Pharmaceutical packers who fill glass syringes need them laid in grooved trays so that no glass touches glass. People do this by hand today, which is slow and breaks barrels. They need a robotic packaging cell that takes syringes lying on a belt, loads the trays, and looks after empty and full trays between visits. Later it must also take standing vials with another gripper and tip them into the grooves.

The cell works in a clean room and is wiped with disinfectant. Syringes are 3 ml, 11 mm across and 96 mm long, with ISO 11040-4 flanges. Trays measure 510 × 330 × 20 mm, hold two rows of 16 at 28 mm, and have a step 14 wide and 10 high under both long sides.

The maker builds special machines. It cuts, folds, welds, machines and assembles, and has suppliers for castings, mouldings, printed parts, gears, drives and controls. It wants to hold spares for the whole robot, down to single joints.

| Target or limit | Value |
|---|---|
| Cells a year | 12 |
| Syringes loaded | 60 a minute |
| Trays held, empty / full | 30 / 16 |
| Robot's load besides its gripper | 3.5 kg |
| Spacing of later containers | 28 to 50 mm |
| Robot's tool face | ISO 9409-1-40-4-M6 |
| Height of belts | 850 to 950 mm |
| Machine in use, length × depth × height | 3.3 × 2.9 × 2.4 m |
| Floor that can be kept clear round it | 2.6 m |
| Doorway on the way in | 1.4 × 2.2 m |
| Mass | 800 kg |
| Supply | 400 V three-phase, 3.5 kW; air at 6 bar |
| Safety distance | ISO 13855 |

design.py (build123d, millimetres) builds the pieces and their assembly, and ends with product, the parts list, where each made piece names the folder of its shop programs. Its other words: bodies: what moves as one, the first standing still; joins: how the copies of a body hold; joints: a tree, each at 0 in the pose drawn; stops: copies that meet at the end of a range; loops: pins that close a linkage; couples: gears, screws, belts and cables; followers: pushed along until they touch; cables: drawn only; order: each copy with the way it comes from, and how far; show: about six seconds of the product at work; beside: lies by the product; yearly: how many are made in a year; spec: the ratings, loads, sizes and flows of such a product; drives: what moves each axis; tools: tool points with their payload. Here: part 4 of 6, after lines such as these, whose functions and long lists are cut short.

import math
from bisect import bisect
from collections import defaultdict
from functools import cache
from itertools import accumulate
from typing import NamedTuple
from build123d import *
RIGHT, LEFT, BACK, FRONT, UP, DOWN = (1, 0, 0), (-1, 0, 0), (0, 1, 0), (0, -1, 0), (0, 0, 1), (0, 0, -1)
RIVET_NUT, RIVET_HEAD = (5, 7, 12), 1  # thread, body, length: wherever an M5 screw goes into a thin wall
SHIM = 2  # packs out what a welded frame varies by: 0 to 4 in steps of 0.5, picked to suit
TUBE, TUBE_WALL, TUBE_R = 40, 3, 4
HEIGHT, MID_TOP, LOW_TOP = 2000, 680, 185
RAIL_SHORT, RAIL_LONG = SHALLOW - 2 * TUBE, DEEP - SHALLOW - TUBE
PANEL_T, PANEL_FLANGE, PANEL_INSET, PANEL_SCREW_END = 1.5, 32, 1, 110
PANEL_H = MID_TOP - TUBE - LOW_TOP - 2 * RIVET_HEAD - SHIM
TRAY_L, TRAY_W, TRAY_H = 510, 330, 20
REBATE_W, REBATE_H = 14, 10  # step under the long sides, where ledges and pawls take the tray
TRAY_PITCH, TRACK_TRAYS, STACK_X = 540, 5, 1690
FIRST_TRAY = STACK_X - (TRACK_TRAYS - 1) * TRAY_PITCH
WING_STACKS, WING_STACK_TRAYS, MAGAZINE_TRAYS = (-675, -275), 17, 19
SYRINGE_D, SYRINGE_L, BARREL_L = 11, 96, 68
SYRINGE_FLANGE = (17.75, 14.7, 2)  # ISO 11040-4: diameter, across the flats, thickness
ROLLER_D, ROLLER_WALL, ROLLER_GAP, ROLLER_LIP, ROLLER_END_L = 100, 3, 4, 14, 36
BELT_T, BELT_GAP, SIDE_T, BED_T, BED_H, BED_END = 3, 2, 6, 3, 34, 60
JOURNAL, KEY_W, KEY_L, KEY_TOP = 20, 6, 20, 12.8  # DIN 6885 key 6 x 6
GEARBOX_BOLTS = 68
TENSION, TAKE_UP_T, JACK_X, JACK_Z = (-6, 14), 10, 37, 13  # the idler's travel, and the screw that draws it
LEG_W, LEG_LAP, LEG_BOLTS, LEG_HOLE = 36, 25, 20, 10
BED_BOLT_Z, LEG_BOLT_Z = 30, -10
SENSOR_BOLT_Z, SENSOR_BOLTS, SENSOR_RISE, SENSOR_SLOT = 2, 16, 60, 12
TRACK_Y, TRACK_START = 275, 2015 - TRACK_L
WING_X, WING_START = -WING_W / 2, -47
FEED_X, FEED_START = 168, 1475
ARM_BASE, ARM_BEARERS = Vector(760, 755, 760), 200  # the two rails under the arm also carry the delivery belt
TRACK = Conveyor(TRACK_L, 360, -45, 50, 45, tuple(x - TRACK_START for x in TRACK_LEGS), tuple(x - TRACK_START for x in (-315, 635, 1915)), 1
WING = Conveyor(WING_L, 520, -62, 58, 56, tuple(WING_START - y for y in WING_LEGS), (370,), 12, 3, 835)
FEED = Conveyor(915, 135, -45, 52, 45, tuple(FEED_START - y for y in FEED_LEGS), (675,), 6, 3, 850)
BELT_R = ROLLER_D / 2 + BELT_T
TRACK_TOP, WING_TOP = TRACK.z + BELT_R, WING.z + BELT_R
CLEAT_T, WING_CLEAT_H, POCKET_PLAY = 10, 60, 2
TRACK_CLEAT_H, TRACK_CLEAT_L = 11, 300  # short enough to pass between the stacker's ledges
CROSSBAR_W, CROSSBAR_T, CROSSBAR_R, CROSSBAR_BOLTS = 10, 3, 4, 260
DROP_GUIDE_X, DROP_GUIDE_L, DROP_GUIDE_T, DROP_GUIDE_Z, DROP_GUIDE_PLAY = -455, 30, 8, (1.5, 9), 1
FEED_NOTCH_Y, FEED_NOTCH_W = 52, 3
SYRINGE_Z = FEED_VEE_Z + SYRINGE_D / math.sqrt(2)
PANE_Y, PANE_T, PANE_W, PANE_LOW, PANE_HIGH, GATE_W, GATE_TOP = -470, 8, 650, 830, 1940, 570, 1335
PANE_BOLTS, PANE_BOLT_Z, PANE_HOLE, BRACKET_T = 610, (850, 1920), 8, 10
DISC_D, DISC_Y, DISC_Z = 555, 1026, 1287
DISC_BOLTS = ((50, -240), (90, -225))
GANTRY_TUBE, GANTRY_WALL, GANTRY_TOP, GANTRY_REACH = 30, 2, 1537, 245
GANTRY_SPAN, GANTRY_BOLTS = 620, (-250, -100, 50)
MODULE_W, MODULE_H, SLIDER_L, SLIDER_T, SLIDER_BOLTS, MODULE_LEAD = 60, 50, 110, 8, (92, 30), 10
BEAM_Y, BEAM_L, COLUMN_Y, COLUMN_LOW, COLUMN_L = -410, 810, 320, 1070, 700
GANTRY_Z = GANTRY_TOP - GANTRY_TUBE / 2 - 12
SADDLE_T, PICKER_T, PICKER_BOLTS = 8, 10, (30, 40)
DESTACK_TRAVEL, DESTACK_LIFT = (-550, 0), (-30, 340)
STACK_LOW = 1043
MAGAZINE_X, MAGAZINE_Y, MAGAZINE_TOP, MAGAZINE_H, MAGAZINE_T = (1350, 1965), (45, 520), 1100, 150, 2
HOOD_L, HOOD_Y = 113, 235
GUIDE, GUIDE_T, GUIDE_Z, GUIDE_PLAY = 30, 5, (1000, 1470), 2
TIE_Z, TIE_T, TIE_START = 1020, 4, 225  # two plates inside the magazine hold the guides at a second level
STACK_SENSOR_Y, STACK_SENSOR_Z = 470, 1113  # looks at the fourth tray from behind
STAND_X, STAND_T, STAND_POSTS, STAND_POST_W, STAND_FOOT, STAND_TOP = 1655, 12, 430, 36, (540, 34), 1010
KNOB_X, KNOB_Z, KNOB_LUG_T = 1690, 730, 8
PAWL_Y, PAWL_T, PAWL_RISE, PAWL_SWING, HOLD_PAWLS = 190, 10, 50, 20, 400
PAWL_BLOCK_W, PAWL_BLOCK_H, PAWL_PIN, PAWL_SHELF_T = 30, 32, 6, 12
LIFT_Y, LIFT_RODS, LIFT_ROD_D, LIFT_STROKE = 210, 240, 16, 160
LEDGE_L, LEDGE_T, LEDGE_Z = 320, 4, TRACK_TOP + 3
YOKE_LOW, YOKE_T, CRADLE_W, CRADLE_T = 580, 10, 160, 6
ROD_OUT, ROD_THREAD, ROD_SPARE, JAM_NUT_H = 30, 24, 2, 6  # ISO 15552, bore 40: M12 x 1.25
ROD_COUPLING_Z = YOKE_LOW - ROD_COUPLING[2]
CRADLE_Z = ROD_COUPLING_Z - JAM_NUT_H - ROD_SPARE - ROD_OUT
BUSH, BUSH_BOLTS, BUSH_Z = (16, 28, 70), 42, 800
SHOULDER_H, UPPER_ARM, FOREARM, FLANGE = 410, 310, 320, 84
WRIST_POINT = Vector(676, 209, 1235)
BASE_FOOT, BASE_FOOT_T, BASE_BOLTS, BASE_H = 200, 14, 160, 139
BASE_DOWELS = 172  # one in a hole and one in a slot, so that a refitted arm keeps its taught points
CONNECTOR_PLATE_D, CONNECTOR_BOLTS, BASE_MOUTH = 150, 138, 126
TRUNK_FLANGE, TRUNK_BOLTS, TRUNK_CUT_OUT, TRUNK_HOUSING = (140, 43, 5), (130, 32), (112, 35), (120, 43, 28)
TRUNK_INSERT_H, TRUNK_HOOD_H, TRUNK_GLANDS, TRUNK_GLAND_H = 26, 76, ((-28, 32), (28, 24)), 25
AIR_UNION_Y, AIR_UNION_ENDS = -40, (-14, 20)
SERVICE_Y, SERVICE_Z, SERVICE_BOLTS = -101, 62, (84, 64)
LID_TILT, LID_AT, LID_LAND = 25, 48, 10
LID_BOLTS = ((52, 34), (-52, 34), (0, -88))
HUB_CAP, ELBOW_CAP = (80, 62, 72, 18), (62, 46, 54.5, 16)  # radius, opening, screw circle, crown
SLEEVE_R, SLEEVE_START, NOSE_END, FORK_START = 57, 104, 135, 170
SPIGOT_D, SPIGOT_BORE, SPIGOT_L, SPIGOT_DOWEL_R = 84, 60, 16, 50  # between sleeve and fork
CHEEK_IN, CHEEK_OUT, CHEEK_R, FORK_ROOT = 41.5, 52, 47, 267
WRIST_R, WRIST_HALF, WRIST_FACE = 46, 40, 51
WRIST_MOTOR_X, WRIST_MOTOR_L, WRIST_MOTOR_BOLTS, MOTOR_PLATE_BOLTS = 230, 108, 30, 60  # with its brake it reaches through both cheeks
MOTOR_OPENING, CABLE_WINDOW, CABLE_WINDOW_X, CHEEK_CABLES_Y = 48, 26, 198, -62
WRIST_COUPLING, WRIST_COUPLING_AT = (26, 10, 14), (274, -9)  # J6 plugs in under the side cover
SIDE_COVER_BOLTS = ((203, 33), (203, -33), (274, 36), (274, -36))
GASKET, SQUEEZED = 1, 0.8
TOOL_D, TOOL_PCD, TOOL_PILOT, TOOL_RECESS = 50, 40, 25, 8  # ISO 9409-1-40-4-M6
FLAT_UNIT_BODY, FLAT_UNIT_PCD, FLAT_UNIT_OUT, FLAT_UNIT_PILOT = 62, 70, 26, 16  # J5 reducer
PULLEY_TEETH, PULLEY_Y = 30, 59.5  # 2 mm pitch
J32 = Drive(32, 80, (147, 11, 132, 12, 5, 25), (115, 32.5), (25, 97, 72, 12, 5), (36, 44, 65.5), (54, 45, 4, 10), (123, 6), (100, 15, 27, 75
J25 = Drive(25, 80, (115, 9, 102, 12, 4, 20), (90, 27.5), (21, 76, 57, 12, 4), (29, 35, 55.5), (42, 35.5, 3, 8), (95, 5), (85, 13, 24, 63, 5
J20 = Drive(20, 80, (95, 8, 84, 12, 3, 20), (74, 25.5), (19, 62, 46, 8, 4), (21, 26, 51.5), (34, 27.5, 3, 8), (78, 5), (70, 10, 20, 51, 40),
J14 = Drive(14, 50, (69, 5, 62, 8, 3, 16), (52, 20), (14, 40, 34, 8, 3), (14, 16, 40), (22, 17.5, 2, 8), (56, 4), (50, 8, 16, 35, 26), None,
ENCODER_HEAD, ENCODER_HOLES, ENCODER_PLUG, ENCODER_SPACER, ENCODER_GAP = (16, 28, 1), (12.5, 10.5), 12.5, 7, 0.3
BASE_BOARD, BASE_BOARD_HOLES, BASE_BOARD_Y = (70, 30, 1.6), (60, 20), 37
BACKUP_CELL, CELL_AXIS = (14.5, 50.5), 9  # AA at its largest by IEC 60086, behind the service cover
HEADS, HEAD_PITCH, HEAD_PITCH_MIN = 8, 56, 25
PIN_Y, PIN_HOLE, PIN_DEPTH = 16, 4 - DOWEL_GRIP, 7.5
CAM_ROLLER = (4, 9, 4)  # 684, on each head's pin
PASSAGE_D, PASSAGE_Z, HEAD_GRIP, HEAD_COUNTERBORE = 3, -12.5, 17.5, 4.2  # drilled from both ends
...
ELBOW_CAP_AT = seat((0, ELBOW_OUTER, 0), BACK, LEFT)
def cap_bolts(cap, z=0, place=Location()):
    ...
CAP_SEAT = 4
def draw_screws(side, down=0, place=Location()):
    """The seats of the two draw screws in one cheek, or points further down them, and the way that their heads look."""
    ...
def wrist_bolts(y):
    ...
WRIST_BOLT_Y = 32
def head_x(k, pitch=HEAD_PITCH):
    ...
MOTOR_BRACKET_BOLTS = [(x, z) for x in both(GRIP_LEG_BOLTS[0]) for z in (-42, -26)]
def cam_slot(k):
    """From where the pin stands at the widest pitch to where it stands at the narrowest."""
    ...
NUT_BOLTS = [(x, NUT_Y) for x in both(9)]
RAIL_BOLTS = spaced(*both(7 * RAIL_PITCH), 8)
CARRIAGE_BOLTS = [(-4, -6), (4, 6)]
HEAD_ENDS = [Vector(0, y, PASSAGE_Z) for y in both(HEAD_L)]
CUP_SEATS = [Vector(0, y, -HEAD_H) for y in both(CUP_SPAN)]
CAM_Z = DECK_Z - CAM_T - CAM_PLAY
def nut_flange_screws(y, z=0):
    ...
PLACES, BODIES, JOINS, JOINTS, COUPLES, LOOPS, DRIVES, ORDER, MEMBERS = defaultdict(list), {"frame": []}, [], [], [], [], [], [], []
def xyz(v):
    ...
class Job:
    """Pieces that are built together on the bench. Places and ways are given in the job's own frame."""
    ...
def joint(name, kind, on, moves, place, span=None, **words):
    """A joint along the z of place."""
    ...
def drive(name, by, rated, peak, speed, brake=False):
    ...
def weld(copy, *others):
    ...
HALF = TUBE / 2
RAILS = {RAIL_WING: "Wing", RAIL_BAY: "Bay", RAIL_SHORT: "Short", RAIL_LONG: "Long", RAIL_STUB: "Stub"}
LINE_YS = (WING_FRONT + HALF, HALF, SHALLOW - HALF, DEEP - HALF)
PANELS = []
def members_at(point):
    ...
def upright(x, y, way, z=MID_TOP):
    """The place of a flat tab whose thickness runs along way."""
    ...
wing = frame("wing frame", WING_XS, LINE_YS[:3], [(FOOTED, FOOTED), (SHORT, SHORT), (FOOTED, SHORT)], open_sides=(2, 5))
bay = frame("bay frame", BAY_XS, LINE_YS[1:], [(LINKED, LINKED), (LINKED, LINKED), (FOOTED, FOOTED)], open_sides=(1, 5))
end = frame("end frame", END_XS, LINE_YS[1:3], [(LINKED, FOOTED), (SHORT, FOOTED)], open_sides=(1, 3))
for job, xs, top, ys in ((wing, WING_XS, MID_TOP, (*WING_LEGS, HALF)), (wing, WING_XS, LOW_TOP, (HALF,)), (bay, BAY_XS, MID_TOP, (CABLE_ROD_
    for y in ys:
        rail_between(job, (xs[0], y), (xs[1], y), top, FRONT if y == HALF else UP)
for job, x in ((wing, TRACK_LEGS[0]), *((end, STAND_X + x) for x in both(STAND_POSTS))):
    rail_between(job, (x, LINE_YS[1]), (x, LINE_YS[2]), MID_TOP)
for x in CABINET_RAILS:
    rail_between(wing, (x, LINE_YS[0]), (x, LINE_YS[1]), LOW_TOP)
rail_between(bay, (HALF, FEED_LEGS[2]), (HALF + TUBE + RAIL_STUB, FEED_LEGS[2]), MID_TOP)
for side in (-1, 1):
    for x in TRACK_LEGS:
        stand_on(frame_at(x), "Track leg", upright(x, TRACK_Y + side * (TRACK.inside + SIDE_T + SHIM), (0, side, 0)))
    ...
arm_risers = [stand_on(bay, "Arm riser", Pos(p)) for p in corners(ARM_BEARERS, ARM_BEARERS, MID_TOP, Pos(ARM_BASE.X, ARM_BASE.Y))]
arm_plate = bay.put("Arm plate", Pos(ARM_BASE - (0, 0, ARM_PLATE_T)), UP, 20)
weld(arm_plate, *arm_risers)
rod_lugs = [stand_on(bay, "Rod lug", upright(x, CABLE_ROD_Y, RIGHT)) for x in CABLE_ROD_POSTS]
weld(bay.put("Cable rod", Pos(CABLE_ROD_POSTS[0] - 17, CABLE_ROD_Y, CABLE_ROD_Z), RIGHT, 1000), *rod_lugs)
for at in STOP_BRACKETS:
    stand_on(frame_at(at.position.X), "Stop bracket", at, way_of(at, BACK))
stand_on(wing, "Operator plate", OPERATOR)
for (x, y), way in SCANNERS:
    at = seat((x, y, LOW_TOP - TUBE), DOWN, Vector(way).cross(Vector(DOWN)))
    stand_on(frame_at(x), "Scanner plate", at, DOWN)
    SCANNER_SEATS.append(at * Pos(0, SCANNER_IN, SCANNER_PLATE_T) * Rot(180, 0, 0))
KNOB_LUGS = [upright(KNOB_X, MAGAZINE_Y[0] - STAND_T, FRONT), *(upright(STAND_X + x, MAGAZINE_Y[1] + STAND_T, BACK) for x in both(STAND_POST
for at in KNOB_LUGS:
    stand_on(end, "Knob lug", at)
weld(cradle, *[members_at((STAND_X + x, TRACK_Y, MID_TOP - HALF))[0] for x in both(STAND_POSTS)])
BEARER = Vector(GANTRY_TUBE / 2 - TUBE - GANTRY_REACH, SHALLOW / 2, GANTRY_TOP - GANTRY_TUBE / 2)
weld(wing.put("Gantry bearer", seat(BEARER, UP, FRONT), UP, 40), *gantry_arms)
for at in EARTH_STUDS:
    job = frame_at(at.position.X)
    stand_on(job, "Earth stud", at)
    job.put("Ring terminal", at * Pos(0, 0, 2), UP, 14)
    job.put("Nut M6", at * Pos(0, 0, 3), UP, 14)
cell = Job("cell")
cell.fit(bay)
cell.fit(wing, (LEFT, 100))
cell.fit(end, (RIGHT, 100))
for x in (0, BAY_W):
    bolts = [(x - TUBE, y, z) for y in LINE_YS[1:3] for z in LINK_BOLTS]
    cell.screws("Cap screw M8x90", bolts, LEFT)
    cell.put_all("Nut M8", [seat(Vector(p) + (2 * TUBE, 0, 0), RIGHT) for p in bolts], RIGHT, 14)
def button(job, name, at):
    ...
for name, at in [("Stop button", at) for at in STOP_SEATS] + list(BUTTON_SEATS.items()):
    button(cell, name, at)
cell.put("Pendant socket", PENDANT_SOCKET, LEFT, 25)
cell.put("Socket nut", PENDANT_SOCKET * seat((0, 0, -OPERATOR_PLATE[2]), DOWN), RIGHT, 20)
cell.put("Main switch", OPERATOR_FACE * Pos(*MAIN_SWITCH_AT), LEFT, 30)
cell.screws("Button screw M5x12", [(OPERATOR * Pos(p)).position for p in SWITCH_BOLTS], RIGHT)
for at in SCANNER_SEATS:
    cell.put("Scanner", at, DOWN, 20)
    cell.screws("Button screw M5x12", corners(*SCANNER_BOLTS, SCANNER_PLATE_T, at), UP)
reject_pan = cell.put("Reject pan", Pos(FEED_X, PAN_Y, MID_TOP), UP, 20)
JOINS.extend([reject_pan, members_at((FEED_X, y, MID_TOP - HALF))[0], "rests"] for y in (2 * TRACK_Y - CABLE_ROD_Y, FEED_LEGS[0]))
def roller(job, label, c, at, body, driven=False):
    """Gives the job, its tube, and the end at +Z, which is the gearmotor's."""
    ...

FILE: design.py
def conveyor(label, c, place, hand, motor_way, speed, bracket=None):
    """hand: the side, along its own Y, that carries the gearmotor. bracket: the name and place of one that is welded to that side."""
    job, near, far = Job(label.lower(), place), (0, hand, 0), (0, -hand, 0)

    def on_side(side, points, out=0):
        return [(x, side * (c.inside + SIDE_T + out), z) for x, z in points]

    def side_plate_on(side, name, welded=None):
        bench = job.sub("weldment") if welded else job
        plate = bench.put(name, seat((0, side * c.inside + SIDE_T * (side > 0), 0), FRONT), (0, side, 0), 20)
        if welded:
            bench.put(welded[0], place.inverse() * welded[1], UP, 50, on=plate, join="weld")
            job.fit(bench, ((0, side, 0), 20))
        job.screws("Button screw M5x35", on_side(side, bed_holes), (0, side, 0))

    def take_up(side):
        out, at = (0, side, 0), seat((c.length, side * (c.inside + SIDE_T) + TAKE_UP_T * (side > 0), 0), FRONT)
        job.put("Take up block", at, out, 15)
        job.screws("Button screw M10x30", on_side(side, [(c.length, 0)], TAKE_UP_T), out)
        job.put("Jack block", at, out, 15)
        job.screws("Button screw M5x16", on_side(side, [(c.length + x, z) for x, z in JACK_BOLTS], TAKE_UP_T), out)
        job.screws("Cap screw M5x50", on_side(side, [(c.length + JACK_X + 6, JACK_Z)], TAKE_UP_T / 2), RIGHT)

    bed = job.put(f"{label} bed", seat((c.length / 2, 0, ROLLER_D / 2), DOWN))
    bed_holes = [(x, BED_BOLT_Z) for x in bed_bolts(c)]
    for side in (-1, 1):
        job.rivet_nuts([(x, side * c.bed, z) for x, z in bed_holes], (0, side, 0), [bed] * c.bed_bolts)
        job.put_all("Bed spacer", [seat((x, side * (c.bed + RIVET_HEAD), z), (0, side, 0)) for x, z in bed_holes], (0, side, 0), 5)
    side_plate_on(-hand, f"{label} side")
    tubes, plugs = [], []
    for x, body in ((0, "drive"), (c.length, "idler")):
        axle = seat((x, 0, 0), near, motor_way)
        work, tube, plug = roller(job, label, c, axle, body, driven=not x)
        job.fit(work, (near, 20))
        joint(f"{job.name} belt" if not x else work.body, "hinge", "frame", work.body, place * seat((x, 0, 0), BACK))
        tubes.append(tube)
        plugs.append(plug)
    job.screws("Button screw M10x20", on_side(-hand, [(0, 0)]), far)
    take_up(-hand)
    belt = job.place(f"{label} belt", Pos())
    job.steps.append({"put": [belt], "in_place": "wound"})  # laid round the rollers, and welded endless
    JOINS.append([belt, bed, "rests"])
    side_plate_on(hand, f"{label} drive side", bracket)
    take_up(hand)
    flange = seat((0, hand * (c.inside + SIDE_T), 0), near, motor_way)
    gear = job.sub("gearmotor", flange)
    case, shaft = gear.unit([("Gearmotor", Pos()), ("Gearmotor shaft", Pos(), f"{job.name} drive")])
    JOINS.append([shaft, plugs[0], "press"])  # a keyed H7/k6 seat that is pushed on, and located by the bearings at both ends
    gear.put("Key", Pos(KEY_TOP - 0.3 - KEY_W / 2, 0, KEY_Z), RIGHT, 8, f"{job.name} drive", on=shaft, join="press")
    job.fit(gear, (near, 45))
    job.screws("Cap screw M6x14", corners(GEARBOX_BOLTS, GEARBOX_BOLTS, 8, flange), near)
    for x in c.sensors:
        slots = upright(x, hand * (c.inside + SIDE_T), near, BELT_R + c.beam - SENSOR_RISE)
        job.put("Sensor bracket", slots, near, 10)
        job.screws("Button screw M5x8", on_side(hand, [(x + dx, SENSOR_BOLT_Z) for dx in both(SENSOR_BOLTS)], 3), near)
        job.put("Photocell", slots * Pos(0, SENSOR_RISE, 3), near, 10)
    COUPLES.append({"follows": f"{job.name} idler", "drive": f"{job.name} belt", "between": tubes[::-1], "belt": belt})
    drive(f"{job.name} belt", (case, shaft), 15, 30, speed)
    job.leg_sides = [
        (
            [place * upright(x, side * (c.inside + SIDE_T), (0, side, 0), LEG_BOLT_Z - LEG_LAP) for x in c.legs],
            [(place * Pos(p)).position for p in on_side(side, leg_bolts(c), SHIM + SIDE_T)],
            way_of(place, (0, side, 0)),
        )
        for side in (-1, 1)
    ]
    job.belt, job.flange = belt, place * flange
    return job


def set_on_legs(job, *moves):
    cell.fit(job, *moves)
    for shims, points, way in job.leg_sides:
        cell.put_all("Leg shim", shims, DOWN, 2 * LEG_LAP + 10, then=[(way_of(job.frame, RIGHT), LEG_W + 10), (way, 30)])
        cell.washered_screws("Button screw M6x20", points, way)


DISC = seat((FEED_X, DISC_Y, DISC_Z), FRONT)
track = conveyor("Track", TRACK, Pos(TRACK_START, TRACK_Y, TRACK.z), 1, DOWN, 330)
buffer = conveyor("Wing", WING, seat((WING_X, WING_START, WING.z), UP, FRONT), -1, UP, 165)
feed = conveyor("Feed", FEED, seat((FEED_X, FEED_START, FEED.z), UP, FRONT), 1, DOWN, 330, ("Disc bracket", DISC * Pos(0, 0, -BRACKET_T)))

for way in (UP, DOWN):
    cleats = [cleat for cleat in track_cleats() if way_of(cleat).dot(Vector(way)) > 0]
    track.put_all("Crossbar", [cleat * Pos(0, 0, TRACK_CLEAT_H) for cleat in cleats], way, 10)
    track.screws("Button screw M4x10", [p for cleat in cleats for p in crossbar_bolts(cleat, CROSSBAR_T)], way)
LIFT_PLACES = [(STACK_X + x, side) for side in (-1, 1) for x in both(LIFT_RODS)]


def facing_track(x, side, z, away=LIFT_Y):
    """A place beside the track whose Y looks at it."""
    return Pos(x, TRACK_Y + side * away, z) * Rot(0, 0, 180 * (side > 0))


for side in (-1, 1):
    at = track.frame.inverse() * facing_track(DROP_GUIDE_X, side, TRACK_TOP, TRACK.inside + SIDE_T)
    track.put("Drop guide", at, (0, side, 0), 45)
    track.screws("Cap screw M5x14", [(at * Pos(x, -DROP_GUIDE_T, z)).position for x, _, z in DROP_GUIDE_HOLES], (0, side, 0))
for k, (x, side) in enumerate(LIFT_PLACES, 1):
    at = track.frame.inverse() * facing_track(x, side, BUSH_Z)
    guide = track.sub(f"bush {k}", at)
    guide.put("Guide bush", Pos(), UP, BUSH[2] + 5, on=guide.put("Bush block", Pos()), join="glue")
    track.fit(guide, ((0, side, 0), 10))
    track.screws("Cap screw M6x30", [(at * Pos(dx, BUSH_BACK - 24, BUSH[2] / 2)).position for dx in both(BUSH_BOLTS)], (0, side, 0))

# Stacker

CYLINDER = Pos(STACK_X, TRACK_Y, CRADLE_Z)
cylinder = cell.unit([("Air cylinder", CYLINDER), ("Piston rod", CYLINDER, "lift")], (DOWN, 130))
cell.screws("Cap screw M6x20", corners(38, 38, CRADLE_T, CYLINDER), UP)
FLOATING = Pos(STACK_X, TRACK_Y, ROD_COUPLING_Z)
cell.put("Jam nut", FLOATING * Pos(0, 0, -JAM_NUT_H), UP, ROD_THREAD + 2, "lift")
cell.unit([("Coupling socket", FLOATING, "lift"), ("Coupling stud", FLOATING, "lift")], (UP, ROD_THREAD))
YOKE = Pos(STACK_X, TRACK_Y, YOKE_LOW)
cell.put("Yoke", YOKE, UP, 30, "lift")
cell.put("Rod nut", YOKE * Pos(0, 0, YOKE_T), UP, 20, "lift")
set_on_legs(track, (UP, 200), (BACK, 25), (UP, 120), (RIGHT, 2750))
set_on_legs(buffer, (UP, 200), (RIGHT, 45), (FRONT, 1050))
set_on_legs(feed, (UP, 320), (BACK, 1150))
cell.put_all("Lift rod", [facing_track(x, side, YOKE_LOW + YOKE_T) for x, side in LIFT_PLACES], UP, LIFT_ROD_L, "lift")
cell.screws("Cap screw M6x20", corners(LIFT_RODS, 2 * LIFT_Y, 0, YOKE), DOWN, "lift")
cell.put_all("Lift ledge", [facing_track(STACK_X, side, LEDGE_Z) for side in (-1, 1)], UP, 20, "lift")
cell.screws("Button screw M6x16", [facing_track(x, side, LEDGE_Z + LEDGE_T).position for x, side in LIFT_PLACES], UP, "lift")
joint("stacker lift", "slide", "frame", "lift", YOKE, (0, LIFT_STROKE))
drive("stacker lift", cylinder, 310, 310, 150)
STOPS_MET = []


def pawl(at):
    """A block with its gravity pawl."""
    name, pivot = f"pawl {len(PLACES['Pawl']) + 1}", seat((0, 0, 0), RIGHT)
    job = Job(name, at)
    holder = job.put("Pawl block", Pos())
    tip = job.put("Pawl", pivot * Pos(0, 0, -PAWL_T / 2), UP, 25, name)
    job.put("Dowel 6x30", pivot * Pos(0, 0, -PAWL_BLOCK_W / 2), RIGHT, 32, on=holder, join="press")
    joint(name, "hinge", "frame", name, at * pivot, (0, PAWL_SWING), holds_by="load")
    STOPS_MET.extend({"joint": name, "at": angle, "between": [tip, holder]} for angle in (0, PAWL_SWING))
    return job


magazine = Job("magazine")
shell = magazine.put("Magazine", seat(MAGAZINE_MIDDLE, DOWN))
SKIRT_Z, HOLD_Z = MAGAZINE_TOP - MAGAZINE_H, STACK_LOW + REBATE_H - PAWL_RISE
PAWL_SHELF_Z = HOLD_Z - PAWL_BLOCK_H - PAWL_SHELF_T
HOLD_PLACES = [(STACK_X + x, side) for side in (-1, 1) for x in both(HOLD_PAWLS)]
for x, side in HOLD_PLACES:
    wall = seat((x, MAGAZINE_Y[side > 0] - side * MAGAZINE_T, PAWL_SHELF_Z), UP, (-side, 0, 0))
    magazine.put("Back pawl shelf" if side > 0 else "Pawl shelf", wall, (0, -side, 0), 10, on=shell, join="weld")
guide_ties = []
for name, x, way in (("Left guide tie", MAGAZINE_X[0] + MAGAZINE_T, LEFT), ("Right guide tie", MAGAZINE_X[1] - MAGAZINE_T, RIGHT)):
    end_plate = magazine.put("Magazine end", upright(x, MAGAZINE_MIDDLE.Y, way, SKIRT_Z), way, 10, on=shell, join="weld")
    guide_ties.append(magazine.put(name, Pos(STACK_X, TRACK_Y, TIE_Z), DOWN, TIE_Z - SKIRT_Z + 10))
    weld(guide_ties[-1], shell, end_plate)
magazine.put("Hood", seat((MAGAZINE_X[0] - HOOD_L / 2, (HOOD_Y + MAGAZINE_Y[1]) / 2, MAGAZINE_TOP), DOWN), LEFT, 10, on=shell, join="weld")
for k, (i, j) in enumerate(((-1, -1), (1, -1), (1, 1), (-1, 1))):
    weld(magazine.put("Stack guide", Pos(STACK_X + i * WINDOW[0] / 2, TRACK_Y + j * WINDOW[1] / 2, GUIDE_Z[0]) * Rot(0, 0, 90 * k), UP, 110), shell, guide_ties[i > 0])
SENSOR_LUG = upright(STACK_X, STACK_SENSOR_Y, BACK, MAGAZINE_TOP)
magazine.put("Sensor lug", SENSOR_LUG, UP, 10, on=shell, join="weld")
for y, way in ((MAGAZINE_Y[0], FRONT), (MAGAZINE_Y[1] + STAND_T, BACK)):
    magazine.put("Magazine stand", seat((STAND_X, y, MID_TOP), FRONT), way, 10, on=shell, join="weld")
for x, side in HOLD_PLACES:
    magazine.fit(pawl(facing_track(x, side, HOLD_Z, PAWL_Y)), ((0, -side, 0), 90))
magazine.put("Photocell", SENSOR_LUG * Pos(0, STACK_SENSOR_Z - MAGAZINE_TOP, 3), BACK, 10)
magazine.screws("Cap screw M6x30", [facing_track(x, side, PAWL_SHELF_Z, PAWL_Y).position for x, side in HOLD_PLACES], DOWN)
cell.fit(magazine, (UP, 320), (BACK, 20), (RIGHT, 800))
for at in KNOB_LUGS:
    cell.put("Star knob", at * Pos(0, KNOB_Z - MID_TOP, KNOB_LUG_T), way_of(at), 21)

# Destacker

BEAM = seat((-TUBE - GANTRY_REACH, BEAM_Y, GANTRY_Z), LEFT)
COLUMN = seat((COLUMN_X - MODULE_H / 2, COLUMN_Y, COLUMN_LOW), RIGHT, UP)
SCREW_LINE = seat((0, 0, 28), RIGHT)
gantry = Job("gantry")
beam = gantry.unit([("Beam module", BEAM), ("Beam screw", BEAM * SCREW_LINE, "travel screw"), ("Beam slider", BEAM * Pos(COLUMN_Y - BEAM_Y, 0, 0), "saddle")])
SADDLE = BEAM * Pos(COLUMN_Y - BEAM_Y, 0, MODULE_H + SLIDER_T)
gantry.put("Saddle", SADDLE, LEFT, 10, "saddle")
gantry.screws("Cap screw M5x14", corners(*SLIDER_BOLTS, SADDLE_T, SADDLE), LEFT, "saddle")
mast = gantry.unit([("Column module", COLUMN, "picker"), ("Column screw", COLUMN * SCREW_LINE, "lift screw"), ("Column slider", COLUMN * Pos(GANTRY_Z - COLUMN_LOW, 0, 0), "saddle")], (LEFT, 20))
gantry.screws("Cap screw M5x14", corners(*reversed(SLIDER_BOLTS), 0, SADDLE), RIGHT, "saddle")
PICKER = Pos(COLUMN_X, COLUMN_Y, COLUMN_LOW - PICKER_T)
picker = gantry.sub("picker", PICKER, "picker")
picker.put("Picker plate", Pos())
for name, z, way in (("Suction stem", 0, DOWN), ("Washer M10", PICKER_T, UP), ("Nut M10", PICKER_T + 2, UP)):
    picker.put_all(name, [Pos(*p, z) for p in STEM_PLACES], way, 35)
gantry.fit(picker, (DOWN, 30))
gantry.washered_screws("Cap screw M6x20", corners(*PICKER_BOLTS, 0, PICKER), DOWN, "picker")
cell.fit(gantry, (LEFT, 90), (UP, 1100))
cell.put_all("Cap screw M6x12", [seat(BEARER + (GANTRY_WALL - GANTRY_TUBE / 2, y, 0), RIGHT) for y in GANTRY_BOLTS], RIGHT, GANTRY_TUBE + 15)
joint("destacker travel", "slide", "frame", "saddle", seat(SADDLE.position, BACK), DESTACK_TRAVEL, after={"destacker lift": DESTACK_LIFT[1]})
joint("destacker lift", "slide", "saddle", "picker", seat(SADDLE.position, UP), DESTACK_LIFT)
for name, screw, on, place, parts, sense, rating in (("destacker travel", "travel screw", "frame", BEAM, beam, -1, (280, 800, 500)), ("destacker lift", "lift screw", "picker", COLUMN, mast, 1, (280, 800, 400, True))):
    joint(screw, "hinge", on, screw, place * SCREW_LINE)
    COUPLES.append({"follows": screw, "drive": name, "ratio": sense * 360 / MODULE_LEAD, "between": parts[1:], "unit": True})
    drive(name, parts[:2], *rating)

cell.put("Guard pane", seat((WING_X, PANE_Y, 0), FRONT), UP, 1200)
cell.washered_screws("Button screw M6x20", [(WING_X + x, PANE_Y - PANE_T, z) for x, z in PANE_HOLES], FRONT)
cell.put("Screen disc", DISC, FRONT, 20)
cell.washered_screws("Button screw M6x20", [(DISC * Pos(*p, PANE_T)).position for p in DISC_BOLTS], FRONT)

# Arm


def arm_pose(wrist, row=0):
    """J1 to J6 that put the wrist point there, with the tool down and the row of heads turned by row from X."""
    reach = Vector(wrist) - ARM_BASE - (0, 0, SHOULDER_H)
    swing, span = math.degrees(math.atan2(reach.X, -reach.Y)), reach.length
    lean = math.degrees(math.acos(reach.Z / span) - math.acos((UPPER_ARM**2 + span**2 - FOREARM**2) / (2 * UPPER_ARM * span)))
    bend = 180 - math.degrees(math.acos((UPPER_ARM**2 + FOREARM**2 - span**2) / (2 * UPPER_ARM * FOREARM)))
    return swing, lean, bend, 0, 180 - lean - bend, swing - row


POSE = arm_pose(WRIST_POINT)
BASE_AT = Pos(ARM_BASE)
SHOULDER_AT = BASE_AT * Pos(0, 0, SHOULDER_H) * Rot(0, 0, POSE[0] - 90)
ARM_AT = SHOULDER_AT * Rot(0, POSE[1] - 90, 0)
ELBOW_AT = ARM_AT * Pos(UPPER_ARM, 0, 0) * Rot(0, POSE[2], 0)
WRIST_AT = ELBOW_AT * Pos(FOREARM, 0, 0) * Rot(0, POSE[4], 0)
FLANGE_AT = seat((WRIST_AT * J6_SEAT).position, DOWN, LEFT)
GRIP_AT = Pos(WRIST_POINT - (0, 0, FLANGE))
AXES = {  # range, speed, rated and peak torque
    "J1": ((-170, 170), 262, 118, 220),
    "J2": ((-100, 135), 240, 118, 220),
    "J3": ((-142.5, 142.5), 300, 63, 110),
    "J4": ((-190, 190), 300, 30, 45),
    "J5": ((-120, 120), 300, 15, 29),
    "J6": ((-360, 360), 480, 5.4, 12),
}


def axis(name, on, moves, place, by, brake=True):
    (low, high), speed, rated, peak = AXES[name]
    now = POSE[int(name[1]) - 1]
    joint(name, "hinge", on, moves, place, (low - now, high - now))
    drive(name, by, rated, peak, speed, brake)


CARTRIDGES = {}


def cartridge(name, d, link, at, output, carried):
    """Builds a cartridge and screws it into link at its seat. output: the frame of its reducer's output, which carried takes along."""
    job, spin, n = Job(f"{name} cartridge", link.frame * at, link.body), f"{name} rotor", d.size
    housing, hub, quill = job.unit([(f"Reducer {n}", Pos()), (f"Reducer output {n}", job.frame.inverse() * output, carried), (f"Wave generator {n}", Pos(), spin)])
    armature = job.sub("armature", body=spin)
    shaft = armature.put(f"Rotor shaft {n}", Pos())
    rotor = armature.put(f"Rotor {n}", Pos(0, 0, d.stack_end), DOWN, d.stack_top - d.shaft_end + 2, on=shaft, join="glue")
    job.fit(armature, (DOWN, 10))
    job.screws(f"Cap screw M{d.hub[2]}x{d.hub[3]}", input_holes(d, -4), DOWN, spin)
    motor = job.sub("motor")
    can = motor.put(f"Motor can {n}", Pos())
    if d.bearing:
        race = Pos(0, 0, d.floor - d.bearing[2])
        outer, inner = motor.unit([(f"Motor bearing outer {n}", race), (f"Motor bearing inner {n}", race, spin)], (UP, 2 - d.can_end))
        JOINS.extend([[outer, can, "glue"], [inner, shaft, "glue"]])
    stator = motor.put(f"Stator {n}", Pos(), UP, 2 - d.floor, on=can, join="glue")
    job.fit(motor, (DOWN, 2 - d.shaft_end))
    if d.brake:
        coil, disc = job.unit([(f"Brake {n}", Pos()), (f"Brake disc {n}", Pos(), spin)], (DOWN, d.brake[1] + 8))
        JOINS.append([disc, shaft, "glue"])
        job.screws(f"Cap screw M{d.brake[3]}x{d.brake[4]}", brake_holes(d, d.back), DOWN)
        job.put("Joint socket", seat((-d.lead_r, 0, d.back), DOWN), DOWN, 5, on=coil, join="glue")
    job.put(f"Encoder ring {n}", Pos(0, 0, d.shaft_end), DOWN, 6, spin, on=shaft, join="glue")
    under = d.back - ENCODER_SPACER
    job.put_all("Spacer M2", [Pos(p) for p in reader_holes(d, under)], DOWN, 5)
    job.put(f"Encoder head {n}", Pos(d.reader_x, 0, under - ENCODER_HEAD[2]), DOWN, 5)
    job.screws("Cap screw M2x12", reader_holes(d, under - ENCODER_HEAD[2]), DOWN)
    link.fit(job, (way_of(at), 16 - d.back))
    link.screws(f"Cap screw M{d.flange[4]}x{d.flange[5]}", flange_holes(d, d.flange[1], at), way_of(at))
    CARTRIDGES[name] = d, link.body, job.frame
    joint(spin, "hinge", link.body, spin, job.frame)
    COUPLES.append({"follows": spin, "drive": name, "ratio": -d.ratio, "between": [quill, housing if name in ("J1", "J3") else hub], "unit": True})
    return stator, rotor


def sealed(name, d, piece, place, at, body):
    """The link that a reducer's output carries, with its lip seal. at: the reducer's frame in the piece."""
    job = Job(name, place, body)
    job.piece, job.seat = job.put(piece, Pos()), at
    job.put(f"Lip seal {d.size}", at * Pos(0, 0, 1 - d.can[1]), way_of(at, DOWN), 45, on=job.piece, join="press")
    return job


def bolt_output(job, d, link, length=16, rise=None):
    """Screws link to a reducer's output, and lines the bore."""
    at = job.frame.inverse() * link.frame * link.seat
    job.screws(f"Cap screw M{d.output[4]}x{length}", output_holes(d, rise or d.wall, at), way_of(at), link.body)
    job.put(f"Cable tube {d.size}", at, way_of(at), d.output[0] + d.wall - d.shaft_end + 4, link.body, on=link.piece, join="press")


def close_with(job, name, gasket, at, screw, bolts, body=None):
    job.put(gasket, at, way_of(at), 20, body)
    job.put(name, at * Pos(0, 0, SQUEEZED), way_of(at), 20, body)
    job.screws(screw, [(at * Pos(0, 0, SQUEEZED) * Pos(p)).position for p in bolts], way_of(at), body)


fork = Job("forearm", ELBOW_AT, "forearm")
casting = fork.put("Forearm fork", Pos())
WRIST_IN_FORK, J5_AXIS, J5_MOTOR = ELBOW_AT.inverse() * WRIST_AT, Pos(FOREARM, 0, 0) * ALONG_Y, Pos(WRIST_MOTOR_X, 0, 0) * ALONG_Y
wrist_body = fork.put("Wrist body", WRIST_IN_FORK, RIGHT, 100, "wrist")
flat_unit = fork.unit([("Flat reducer", J5_AXIS), ("Flat reducer output", WRIST_IN_FORK * ALONG_Y, "wrist"), ("Flat reducer input", J5_AXIS, "J5 input")], (BACK, 20))
fork.screws("Cap screw M3x12", ring(FLAT_UNIT_PCD, 8, CHEEK_OUT + 5, 22.5, J5_AXIS), BACK)
fork.screws("Cap screw M3x12", [(WRIST_IN_FORK * Pos(p)).position for p in wrist_bolts(WRIST_BOLT_Y)], FRONT, "wrist")
TRUNNION_AT = WRIST_IN_FORK * seat((0, -WRIST_HALF, 0), FRONT)
trunnion = fork.put("Trunnion", TRUNNION_AT, FRONT, 25, "wrist", on=wrist_body, join="press")
outer, inner = fork.unit([("Wrist bearing outer", TRUNNION_AT * Pos(0, 0, 3)), ("Wrist bearing inner", TRUNNION_AT * Pos(0, 0, 3), "wrist")], (FRONT, 12))
JOINS.extend([[outer, casting, "glue"], [inner, trunnion, "glue"]])
servo = fork.sub("servo", J5_MOTOR)
wrist_motor = servo.unit([("Wrist motor", Pos()), ("Wrist motor shaft", Pos(), "J5 rotor")])
servo.put("Motor plate", Pos(0, 0, CHEEK_OUT), UP, 20)
servo.screws("Cap screw M3x8", ring(WRIST_MOTOR_BOLTS, 4, CHEEK_OUT + 3, 45), UP)
fork.fit(servo, (BACK, WRIST_MOTOR_L + 5))
fork.screws("Cap screw M4x8", [(WRIST_MOTOR_X, CHEEK_OUT + 3, z) for z in both(MOTOR_PLATE_BOLTS)], BACK)
# Each pulley slides on its D-shaft and is held by its own set screw
pulleys = [fork.put("Pulley", at * Pos(0, 0, PULLEY_Y), BACK, 10, body, on=shaft, join="press") for at, body, shaft in ((J5_MOTOR, "J5 rotor", wrist_motor[1]), (J5_AXIS, "J5 input", flat_unit[2]))]
timing_belt = fork.place("Timing belt", Pos((FOREARM + WRIST_MOTOR_X) / 2, PULLEY_Y + 1.1, 0) * ALONG_Y)
fork.steps.append({"put": [timing_belt], "in_place": "wound"})  # slipped over the flanges while the motor plate is slack in its slots
COUPLING = seat((WRIST_COUPLING_AT[0], -CHEEK_OUT, WRIST_COUPLING_AT[1]), FRONT)
fork.put("Wrist coupling", COUPLING, FRONT, 10, on=casting, join="glue")
wrist = Job("wrist", WRIST_AT, "wrist")
wrist.steps = fork.steps
j6 = cartridge("J6", J14, wrist, J6_SEAT * Rot(0, 0, 90), FLANGE_AT, "flange")
flange = sealed("flange", J14, "Tool flange", FLANGE_AT, Pos(), "flange")
wrist.fit(flange, (RIGHT, 25))
bolt_output(wrist, J14, flange, 10, 6)

elbow = Job("elbow", ELBOW_AT, "elbow")
elbow.put("Elbow", Pos())
j4 = cartridge("J4", J20, elbow, J4_SEAT * Rot(0, 0, 90), ELBOW_AT * J4_SEAT, "forearm")
j3 = cartridge("J3", J25, elbow, J3_SEAT, ARM_AT * J3_ON_ARM, "upper arm")
cuff = sealed("sleeve", J20, "Forearm sleeve", ELBOW_AT * J4_SEAT, Pos(), "forearm")
cuff.put("Dowel 4x12", Pos(0, SPIGOT_DOWEL_R, FORK_START - J4_SEAT.position.X - 6), UP, 20, on=cuff.piece, join="press")
elbow.fit(cuff, (RIGHT, 65))
bolt_output(elbow, J20, cuff)
elbow.fit(fork, (RIGHT, 25))
for side in (-1, 1):
    elbow.screws("Cap screw M5x25", *draw_screws(side), "forearm")
    close_with(elbow, "Side cover", "Side gasket", seat((0, side * CHEEK_OUT, 0), (0, side, 0)), "Cap screw M3x16", [(*p, 10) for p in SIDE_COVER_BOLTS], "forearm")

upper_arm = sealed("upper arm", J32, "Upper arm", ARM_AT, J2_SEAT, "upper arm")
upper_arm.put("Lip seal 25", J3_ON_ARM * Pos(0, 0, 1 - J25.can[1]), BACK, 10, on=upper_arm.piece, join="press")
upper_arm.fit(elbow, (BACK, 30))
upper_arm.seat = J3_ON_ARM
bolt_output(upper_arm, J25, upper_arm)
upper_arm.seat = J2_SEAT

shoulder = Job("shoulder", SHOULDER_AT, "shoulder")
shoulder.put("Shoulder", Pos())
j1 = cartridge("J1", J32, shoulder, J1_SEAT * Rot(0, 0, 180), BASE_AT * J1_ON_BASE, "frame")
j2 = cartridge("J2", J32, shoulder, J2_SEAT, ARM_AT * J2_SEAT, "upper arm")

arm = sealed("arm", J32, "Base", BASE_AT, J1_ON_BASE, "frame")
arm.put("Dowel 6x16", Pos(J1_PIN - (0, 0, 10)), UP, 15, on=arm.piece, join="press")
arm.fit(shoulder, (UP, 35))
bolt_output(arm, J32, arm)
arm.fit(upper_arm, (way_of(SHOULDER_AT, FRONT), 35))
bolt_output(arm, J32, upper_arm)
outlet = arm.sub("outlet")
outlet.put("Connector plate", Pos())
outlet.put("Trunk socket", Pos(), DOWN, 30)
outlet.screws("Cap screw M4x8", corners(*TRUNK_BOLTS, -TRUNK_FLANGE[2]), DOWN)
outlet.put("Air union", Pos(0, AIR_UNION_Y, 0), DOWN, 25)
outlet.put("Union nut", Pos(0, AIR_UNION_Y, 3), UP, 20)
BOARD_AT = Pos(0, BASE_BOARD_Y, 3 + ENCODER_SPACER)
outlet.put_all("Spacer M3", [Pos(p) for p in corners(*BASE_BOARD_HOLES, -ENCODER_SPACER, BOARD_AT)], UP, 5)
outlet.put("Base board", BOARD_AT, UP, 5)
outlet.screws("Cap screw M3x12", corners(*BASE_BOARD_HOLES, BASE_BOARD[2], BOARD_AT), UP)
arm.put("Connector gasket", Pos(0, 0, CONNECTOR_RECESS - GASKET), DOWN, 10)
arm.fit(outlet, (DOWN, 30))
arm.screws("Cap screw M4x8", ring(CONNECTOR_BOLTS, 4, 0, 45), DOWN)
arm.put("Service gasket", SERVICE, FRONT, 20)
hatch = arm.sub("hatch", SERVICE * Pos(0, 0, SQUEEZED))
holder = hatch.put("Cell holder", seat((0, 0, 0), DOWN), DOWN, 5, on=hatch.put("Service cover", Pos()), join="glue")
hatch.put("Backup cell", seat((0, 0, -CELL_AXIS), RIGHT), DOWN, 15, on=holder, join="clamp")
arm.fit(hatch, (FRONT, 25))
arm.screws("Cap screw M4x10", corners(*SERVICE_BOLTS, SQUEEZED + 4, SERVICE), FRONT)
ON_BASE = BASE_AT.inverse()
close_with(arm, "Shoulder cover", "Shoulder gasket", ON_BASE * SHOULDER_AT * LID.offset(LID_AT).location, "Cap screw M5x14", [(*p, LID_SCREW_Z) for p in LID_BOLTS], "shoulder")
for name, cap, at, body in (("Hub", HUB_CAP, ARM_AT * HUB_CAP_AT, "upper arm"), ("Elbow", ELBOW_CAP, ARM_AT * ARM_CAP_AT, "upper arm"), ("Elbow", ELBOW_CAP, ELBOW_AT * ELBOW_CAP_AT, "elbow")):
    close_with(arm, f"{name} cap", f"{name} gasket", ON_BASE * at, "Cap screw M4x12", cap_bolts(cap, CAP_SEAT), body)

axis("J1", "frame", "shoulder", SHOULDER_AT, j1)
axis("J2", "shoulder", "upper arm", SHOULDER_AT * ALONG_Y, j2)
axis("J3", "upper arm", "elbow", ELBOW_AT * ALONG_Y, j3)
axis("J4", "elbow", "forearm", ELBOW_AT * J4_SEAT, j4)
axis("J5", "forearm", "wrist", WRIST_AT * ALONG_Y, wrist_motor)
axis("J6", "wrist", "flange", FLANGE_AT, j6, brake=False)
joint("J5 input", "hinge", "forearm", "J5 input", ELBOW_AT * J5_AXIS)
joint("J5 rotor", "hinge", "forearm", "J5 rotor", ELBOW_AT * J5_MOTOR)
COUPLES.append({"follows": "J5 input", "drive": "J5", "ratio": -80, "between": [flat_unit[2], flat_unit[1]], "unit": True})
COUPLES.append({"follows": "J5 rotor", "drive": "J5 input", "between": pulleys, "belt": timing_belt})

# Gripper

grip = Job("gripper", GRIP_AT, "flange")
hub = grip.put("Gripper hub", Pos())
grip.put("Dowel 6x16", Pos(0, TOOL_PCD / 2, -8), UP, 20, on=hub, join="press")
HUB_BACK = GRIP_HUB[1] / 2
PITCH_MOTOR = seat((0, HUB_BACK + 3, PITCH_SCREW_Z), FRONT)
actuator = grip.sub("actuator")

stepper = actuator.unit([("Pitch motor", PITCH_MOTOR), ("Pitch screw", PITCH_MOTOR, "pitch screw"), ("Pitch nut", seat((0, NUT_Y + NUT_BLOCK_W / 2, PITCH_SCREW_Z), FRONT), "cam")])
actuator.put("Motor bracket", seat((0, HUB_BACK, PITCH_SCREW_Z), BACK, LEFT), FRONT, 115)
actuator.screws("Cap screw M2.5x6", corners(23, 23, 3, PITCH_MOTOR), FRONT)
actuator.put("Nut block", Pos(0, NUT_Y, PITCH_SCREW_Z), FRONT, 105, "cam")
actuator.screws("Cap screw M3x20", nut_flange_screws(NUT_Y - NUT_BLOCK_W / 2, PITCH_SCREW_Z), FRONT, "cam")
grip.fit(actuator, (BACK, 110))
grip.screws("Cap screw M4x10", [(x, HUB_BACK + 3, z) for x, z in MOTOR_BRACKET_BOLTS], BACK)
grip.put("Gripper deck", Pos(0, 0, DECK_Z), DOWN, 15)
grip.put_all("Deck bush", [Pos(p) for p in corners(*GRIP_LEG_BOLTS, DECK_Z + DECK_SINK)], DOWN, 15)
grip.screws("Button screw M5x20", corners(*GRIP_LEG_BOLTS, DECK_Z + DECK_SINK - DECK_BUSH_FLANGE[1]), DOWN)
grip.put("Pitch cam", Pos(0, 0, CAM_Z), DOWN, 10, "cam")
grip.put_all("Washer M3", [seat((*p, CAM_Z), DOWN) for p in NUT_BOLTS], DOWN, 5, "cam")
grip.screws("Button screw M3x12", [(*p, CAM_Z - 0.5) for p in NUT_BOLTS], DOWN, "cam")  # their low heads pass over the rail bar
grip.put_all("Cam way", [seat((side * WAY_X, sum(WAY_Y) / 2, DECK_Z), UP, (side, 0, 0)) for side in (-1, 1)], DOWN, 15)


def through_deck(ys):
    """Screws from above, through deck and cam ways into metal."""
    grip.put_all("Washer M4", [Pos(x, y, DECK_Z + DECK_T) for x in both(2 * WAY_X) for y in ys], UP, 5)
    grip.screws("Cap screw M4x30", [(x, y, DECK_Z + DECK_T + 0.8) for x in both(2 * WAY_X) for y in ys], UP)


through_deck(WAY_BOLTS)
for name, down in (("Washer M4", 0), ("Lock nut M4", 0.8)):
    grip.put_all(name, [seat((x, y, DECK_Z - WAY_H - down), DOWN) for x in both(2 * WAY_X) for y in WAY_BOLTS], DOWN, 12)
row = grip.sub("row")
row.put("Rail bar", Pos(0, 0, BAR_Z))
row.put("Guide rail", Pos(0, 0, BAR_Z), DOWN, 10)
row.screws("Cap screw M2x8", [(x, 0, BAR_Z - 2.5) for x in RAIL_BOLTS], DOWN)
for k in sorted(range(HEADS), key=lambda k: abs(head_x(k))):
    body, at = f"head {k + 1}", Pos(head_x(k), 0, HEAD_Z)
    wide, narrow = cam_slot(k)
    row.put("Carriage", Pos(head_x(k), 0, BAR_Z), RIGHT if head_x(k) > 0 else LEFT, DECK_L / 2 + 15 - abs(head_x(k)), body)
    sucker = row.sub(body, at, body)
    head = sucker.put("Suction head", Pos())
    pin = sucker.put("Dowel 4x35", Pos(0, PIN_Y, -PIN_DEPTH), UP, 10, on=head, join="press")  # the deck, 0.5 above it, keeps it from creeping out
    sucker.put("Cam roller", Pos(0, PIN_Y, DECK_Z - HEAD_Z - CAM_ROLLER[2] - 1), UP, 8, on=pin, join="press")
    barbs = [sucker.put("Hose barb", seat(p, way), way, 8) for p, way in zip(HEAD_ENDS, (FRONT, BACK))]
    for p in CUP_SEATS:
        nipple = sucker.put("Orifice nipple", seat(p, DOWN), DOWN, 8)
        sucker.put("Suction cup", Pos(p - (0, 0, NIPPLE_HEX[1])), DOWN, 8, on=nipple, join="press")
    if k == HEADS - 1:
        sucker.put("Hose cap", seat(HEAD_ENDS[1] + (0, BARB_HEX[1] + 1, 0), BACK), BACK, 8, on=barbs[1], join="press")
    row.fit(sucker, (DOWN, 30))
    row.screws("Cap screw M2x20", [(at * Pos(*p, -HEAD_GRIP)).position for p in CARRIAGE_BOLTS], DOWN, body)
    joint(body, "slide", "flange", body, GRIP_AT * seat(at.position, RIGHT), sorted((0, narrow.X - wide.X)))
    LOOPS.append({"type": "slot", "between": ["cam", body], "at": xyz(GRIP_AT.position + wide + (0, 0, CAM_Z + CAM_T / 2)), "axis": list(UP), "along": xyz((narrow - wide).normalized())})
grip.fit(row, (DOWN, 15))
through_deck([0])
joint("gripper pitch", "slide", "flange", "cam", GRIP_AT * seat((0, 0, CAM_Z), FRONT), (0, CAM_STROKE))
joint("pitch screw", "hinge", "flange", "pitch screw", GRIP_AT * PITCH_MOTOR)
COUPLES.append({"follows": "pitch screw", "drive": "gripper pitch", "ratio": -360 / PITCH_LEAD, "between": stepper[1:], "unit": True})
drive("gripper pitch", stepper[:2], 30, 50, 100)

cell.put_all("Dowel 6x16", [BASE_AT * Pos(x, 0, -9) for x in both(BASE_DOWELS)], UP, 20, on=arm_plate, join="press")
cell.fit(arm, (UP, 120))
for point in corners(BASE_BOLTS, BASE_BOLTS, BASE_FOOT_T - 2, BASE_AT):
    cell.screws("Cap screw M10x30", [point], UP, then=[(LEFT if point.X < ARM_BASE.X else RIGHT, 200), (UP, 700)])
TRUNK_PLUG = BASE_AT * Pos(0, 0, -TRUNK_HOUSING[2])
cell.put("Trunk plug", TRUNK_PLUG, DOWN, 25)
cell.screws("Cap screw M5x16", trunk_locks(-TRUNK_EAR[2], TRUNK_PLUG), DOWN)
cell.fit(grip, (DOWN, 15))
cell.screws("Cap screw M6x20", ring(TOOL_PCD, 4, -8, 45, GRIP_AT), DOWN, "flange", then=[(FRONT, 110)])

# Panels, the cabinet, then the work

for length, at in PANELS:
    spots = [(at * Pos(x, 0, HALF - PANEL_INSET)).position for x in panel_screws(length)]

    def level(z):
        return [Vector(p.X, p.Y, z) for p in spots]

    for z, way in ((LOW_TOP, Vector(UP)), (MID_TOP - TUBE, Vector(DOWN))):
        cell.rivet_nuts(level(z), way, [members_at(p - way * HALF)[0] for p in level(z)])
    low, high = LOW_TOP + RIVET_HEAD, LOW_TOP + RIVET_HEAD + PANEL_H
    sheet = cell.put(f"{RAILS[length]} panel", at, way_of(at, DOWN), PANEL_FLANGE + 5)
    cell.put_all("Panel shim", [Pos(p) for p in level(high)], way_of(at), 22)
    cell.screws("Button screw M5x16", level(high - PANEL_T), DOWN, then=[(DOWN, 100), (way_of(at), 130)])
    cell.screws("Button screw M5x16", level(low + PANEL_T), UP, then=[(UP, 320), (way_of(at), 130)])
    if length == RAIL_SHORT:
        cell.rivet_nuts([(at * Pos(p)).position for p in PANEL_NUTS], LEFT, [sheet] * len(PANEL_NUTS))
        AIR_WALL = at * PANEL_OUTSIDE * Pos(0, 0, RIVET_HEAD)

for name, (*_, places) in AIR_UNITS.items():
    seats = [AIR_WALL * Pos(x, 0) for x in places]
    cell.put_all(name, seats, LEFT, PORT_OUT + 10)
    cell.screws("Button screw M5x12", [p for at in seats for p in unit_bolts(name, at, 3)], LEFT)
HOLDER = AIR_WALL * Pos(*PENDANT_AT)
pendant_holder = cell.put("Pendant holder", HOLDER, LEFT, 10)
cell.screws("Button screw M5x12", holder_bolts(HOLDER, HOLDER_T), LEFT)
cell.put("Teach pendant", HOLDER * PENDANT_SEAT, UP, PENDANT[1] / 3 + 10, on=pendant_holder, join="rests", then=[(LEFT, 80)])

CABINET = Pos(CABINET_FRONT, sum(LINE_YS[:2]) / 2, LOW_TOP + RIVET_HEAD) * Rot(0, 0, -90)
cabinet = Job("cabinet", CABINET)
cabinet.put("Cabinet", Pos())
cabinet.put("Entry plate", ENTRY_SEAT, way_of(ENTRY_SEAT), 60)
cabinet.screws("Button screw M5x16", corners(*ENTRY_BOLTS, ENTRY_PLATE[2], ENTRY_SEAT), way_of(ENTRY_SEAT))
cabinet_feet = [(CABINET * Pos(*p, -RIVET_HEAD)).position for p in FLOOR_BOLTS]
cell.rivet_nuts(cabinet_feet, UP, [members_at(p - (0, 0, HALF))[0] for p in cabinet_feet])
cell.fit(cabinet, (LEFT, CABINET_D + 120))
OUT_OF_CABINET = [(UP, 20), (LEFT, CABINET_D + 20)]
cell.screws("Button screw M5x16", [(CABINET * Pos(*p, CABINET_T)).position for p in FLOOR_BOLTS], UP, then=OUT_OF_CABINET)
shelf = Job("controls", CABINET * Pos(0, 0, SHELF_Z))
shelf.put("Control shelf", Pos())
for name, (_, places) in CONTROLS.items():
    shelf.put_all(name, [Pos(*at, SHELF_T) for at in places], UP, 20)
shelf.screws("Button screw M5x8", [p for name, (_, places) in CONTROLS.items() for at in places for p in ear_holes(name, Pos(*at, SHELF_T), 3)], UP)
cell.fit(shelf, *OUT_OF_CABINET)
cell.washered_screws("Button screw M6x16", [(shelf.frame * Pos(*p, SHELF_T)).position for p in SHELF_BOLTS], UP, then=OUT_OF_CABINET)
cell.put("Cabinet lid", CABINET, LEFT, 20)
cell.screws("Button screw M5x12", [(CABINET * Pos(p - (0, LID_T, 0))).position for p in COVER_BOLTS], LEFT)
cell.put("Filter fan", CABINET * FAN_SEAT, LEFT, 60)
cell.screws("Button screw M5x16", corners(FAN_BOLTS, FAN_BOLTS, 6, CABINET * FAN_SEAT), LEFT)

# The control post. In its own frame Y looks at the cell

POST = Pos(*POST_AT) * Rot(0, 0, -90)
BOX_AT = Pos(0, 0, POST_TOP)
DESK = BOX_AT * Pos(0, 0, BOX[2] + BOX_LID_T)
station = Job("control post", POST)
post_foot = station.put("Post foot", Pos())
post_tube = station.put("Control post", Pos(0, 0, POST_FOOT[2]), UP, 20, on=post_foot, join="weld")
station.put("Post head", BOX_AT * Pos(0, 0, -POST_HEAD[2]), UP, 20, on=post_tube, join="weld")
station.put("Button box", BOX_AT, UP, GLAND_OUT + 5)
station.screws("Button screw M5x16", corners(*POST_BOLTS, -POST_HEAD[2], BOX_AT), DOWN)
desk = station.sub("desk", DESK)
desk.put("Button box lid", Pos())
for name, x in zip(POST_BUTTONS, POST_BUTTON_XS):
    button(desk, name, Pos(x, 0, 0))
station.fit(desk, (UP, 55))
station.screws("Button screw M4x10", corners(*BOX_LID_BOLTS, 0, DESK), UP)
cell.fit(station, (UP, 20))


def stack(name, x, y, z, count, body="frame"):
    job, trays = Job(name, Pos(x, y, z), body), []
    for k in range(count):
        trays.append(job.put("Tray", Pos(0, 0, k * TRAY_H), UP, 10, on=trays[-1] if trays else None, join="rests"))
    return job, trays[0]


TRAY_SEATS = [Pos(FIRST_TRAY + k * TRAY_PITCH, TRACK_Y, TRACK_TOP) for k in range(TRACK_TRAYS)]
cell.put("Tray", TRAY_SEATS[0], LEFT, TRAY_PITCH, on=track.belt, join="rests")
cell.put_all("Tray", TRAY_SEATS[1:-1], UP, 20, on=track.belt, join="rests")
last_tray = cell.put("Tray", TRAY_SEATS[-1], UP, 20, "last tray", then=[(RIGHT, TRAY_PITCH + 60)])
TRAY_RISE = LIFT_STROKE + LEDGE_Z + LEDGE_T - TRACK_TOP - REBATE_H
joint("last tray", "slide", "frame", "last tray", TRAY_SEATS[-1], (0, TRAY_RISE), lifts_off=True)
for k, y in enumerate(WING_STACKS, 1):
    job, lowest = stack(f"stack {k}", WING_X, y, WING_TOP, WING_STACK_TRAYS)
    cell.fit(job, (UP, WING_CLEAT_H + 5))
    JOINS.append([lowest, buffer.belt, "rests"])
job, lowest = stack("full trays", STACK_X, TRACK_Y, STACK_LOW, MAGAZINE_TRAYS, "full trays")
cell.fit(job, (UP, GUIDE_Z[1] - STACK_LOW + 10))
joint("full trays", "slide", "frame", "full trays", job.frame, (0, TRACK_TOP + TRAY_RISE + TRAY_H - STACK_LOW), lifts_off=True)
FOLLOWERS = [{"joint": "last tray", "between": [last_tray, "Lift ledge-1"], "toward": -1}, {"joint": "full trays", "between": [lowest, last_tray], "toward": -1}]
FOLLOWERS += [{"joint": f"pawl {k}", "between": [f"Pawl-{k}", last_tray], "toward": -1} for k in range(1, len(HOLD_PLACES) + 1)]
SYRINGE_SHIFT = FEED_NOTCH_Y - (SYRINGE_L - SYRINGE_FLANGE[2]) / 2
cell.put_all("Syringe", [feed.frame * rib * seat((0, SYRINGE_SHIFT, SYRINGE_Z), BACK) for rib in feed_ribs()[2:22]], UP, 15, on=feed.belt, join="rests")
ORDER.extend(cell.steps)


def placed(name, piece):
    return [place * piece for place in PLACES[name]]


# Cables and hoses
#
# Supply rails. All mains wiring is 1.5 mm2; the cabinet loses about 200 W, which its fan takes out with a rise of 8 K
#   400 V 16 A   mains with neutral and earth, by the lockable main switch on the operator's plate, to the two breakers
#   230 V 10 A   three times, from the drive breaker through two contactors in series: one phase for the arm controller,
#                one for the three belts' servo drives, one for the destacker's two
#   230 V 6 A    supply breaker, ahead of the contactors, to the power supply
#   48 V 40 A    the arm controller's own bus
#   24 V 10 A    power supply, by the fuse module (4 A a way): safety relay and scanners; PLC, sensors and valves; fan;
#                the logic, encoders and brake outputs of controller and drives, which so stay alive through a stop
#   5 V 0.8 A    base board, from the controller's 24 V, for the joints' encoders; with the mains off, the cell keeps their turn counts
#   6 bar        works air, by the filter regulator, to the valve block and to two ejectors, one for the gripper and one for the destacker.
#                Each ejector has a suction valve that is open without current, a non-return valve, and a blow-off valve that is shut
#                without current and opens into the line behind the non-return valve. So a stop drops nothing, and to set down the PLC
#                shuts the one and opens the other: 20 l/min fill the gripper's 45 ml in 0.08 s and the destacker's 65 ml in 0.12 s.
#                The lift lies behind the block's dump valve. It rises on 2.5 bar and returns on 0.6 bar, and a piloted check valve
#                holds it where a stop finds it
#   earth        from the mains cable to the earth bar, and on to the cabinet, each frame's stud, the controller, the drives and the power supply
# Drivers and inputs
#   J1, J2 (25 A peak), J3, J4 (20 A), on 1.5 mm2 and 30 A plugs; J5, J6 (10 A); their encoders, and the 24 V brakes of J1 to J5, each on
#     a line of its own: the arm controller, by the two trunks and one hybrid cable for each axis
#   the trunks' connector: 12 contacts of 40 A for J1 to J4, 6 of 8 of 16 A for J5 and J6, and 26 of 34 of 10 A for brakes (6),
#     encoders (14), stepper (4) and 24 V (2); earth on its frame
#   brake selector and release button: the arm controller, which lifts the one brake that is chosen while the button is held
#   gripper stepper (24 V 1 A) and its absolute encoder: the controller's stepper drive, by the signal trunk and the tool cable
#   three gear motors and two ball screw modules, with encoders and the lift's brake: one servo drive and one cable each
#   start and cycle stop on the post, and two vacuum switches: PLC inputs. Cycle stop lets the arm, the destacker and the stacker finish
#     what they carry, and parks them under power
#   the cylinder valve's two coils, and each ejector's suction and blow-off valve: six PLC outputs
#   five stop buttons and the pendant's, three scanners, the mode switch and the pendant's enabling switch: both channels of the safety
#     relay. Its stop is of category 1: it tells controller, drives and PLC to brake at once, and 0.3 s later drops both contactors,
#     the drives' torque and the dump valve. The reset button on the post sets it again, once the fields are clear
#   teach pendant: the arm controller. With the mode switch at manual and its key drawn, the scanners are muted, the post starts nothing
#     and the lift has no air; the axes move only while the enabling switch is held in its middle position, at a monitored 250 mm/s

CABLES, BEND = [], 3.1
POWER, SIGNAL, EARTH, SAFETY, HOSE, AIR = "dark grey rubber", "grey rubber", "green plastic", "yellow plastic", "clear", "blue plastic"


def run(body, place, points, radius):
    """The points of a cable along straight lines with rounded corners."""
    points = [(place * Pos(p)).position for p in points]
    ways = [(b - a).normalized() for a, b in zip(points, points[1:])]
    marks = [(points[0], ways[0])]
    for corner, before, after in zip(points[1:], ways, ways[1:]):
        back = radius * math.tan(math.radians(before.get_angle(after)) / 2)
        marks += [(corner - before * back, before), (corner + after * back, after)]
    marks.append((points[-1], ways[-1]))
    return [[body, xyz(p), xyz(way)] for k, (p, way) in enumerate(marks) if not k or (p - marks[k - 1][0]).length > 1]


def cable(d, finish, *runs):
    CABLES.append({"d": d, "finish": finish, "through": [mark for part in runs for mark in part]})


def lane(line, aside, above):
    """A line in XY, moved to its left by aside and up by above."""
    line = [Vector(p) for p in line]
    lefts = [Vector(UP).cross((b - a).normalized()) for a, b in zip(line, line[1:])]
    mitres = [lefts[0], *((a + b) / (1 + a.dot(b)) for a, b in zip(lefts, lefts[1:])), lefts[-1]]
    return [p + mitre * aside + (0, 0, above) for p, mitre in zip(line, mitres)]


# In the arm. Each link's way lies in the XY plane of its frame.

SHOULDER_PLANE = SHOULDER_AT * ALONG_X
BASE_PLANE = BASE_AT * Rot(0, 0, POSE[0] - 90) * ALONG_X
FORK_WAY = [(172, 0), (190, 0), (CABLE_WINDOW_X + 1, CHEEK_CABLES_Y), (FOREARM, CHEEK_CABLES_Y), (FOREARM, -44)]
WAYS = (
    ("frame", BASE_PLANE, [(0, TRUNK_INSERT_H), (0, 96)], 0),
    ("shoulder", SHOULDER_PLANE, [(0, -170), (0, -135), (48, -85), (48, 0), (7, 0)], 26),
    ("upper arm", ARM_AT, [(0, -133), (0, -157), (UPPER_ARM, -157), (UPPER_ARM, -133)], 18),
    ("elbow", ELBOW_AT, [(0, -8), (0, 20), (29, 20), (45, 0), (58, 0)], 13),
    ("forearm", ELBOW_AT, FORK_WAY, 13),
)
OUTER_LANE, SIDE_LANE, INNER_LANE = 9, 8.3, 2.6
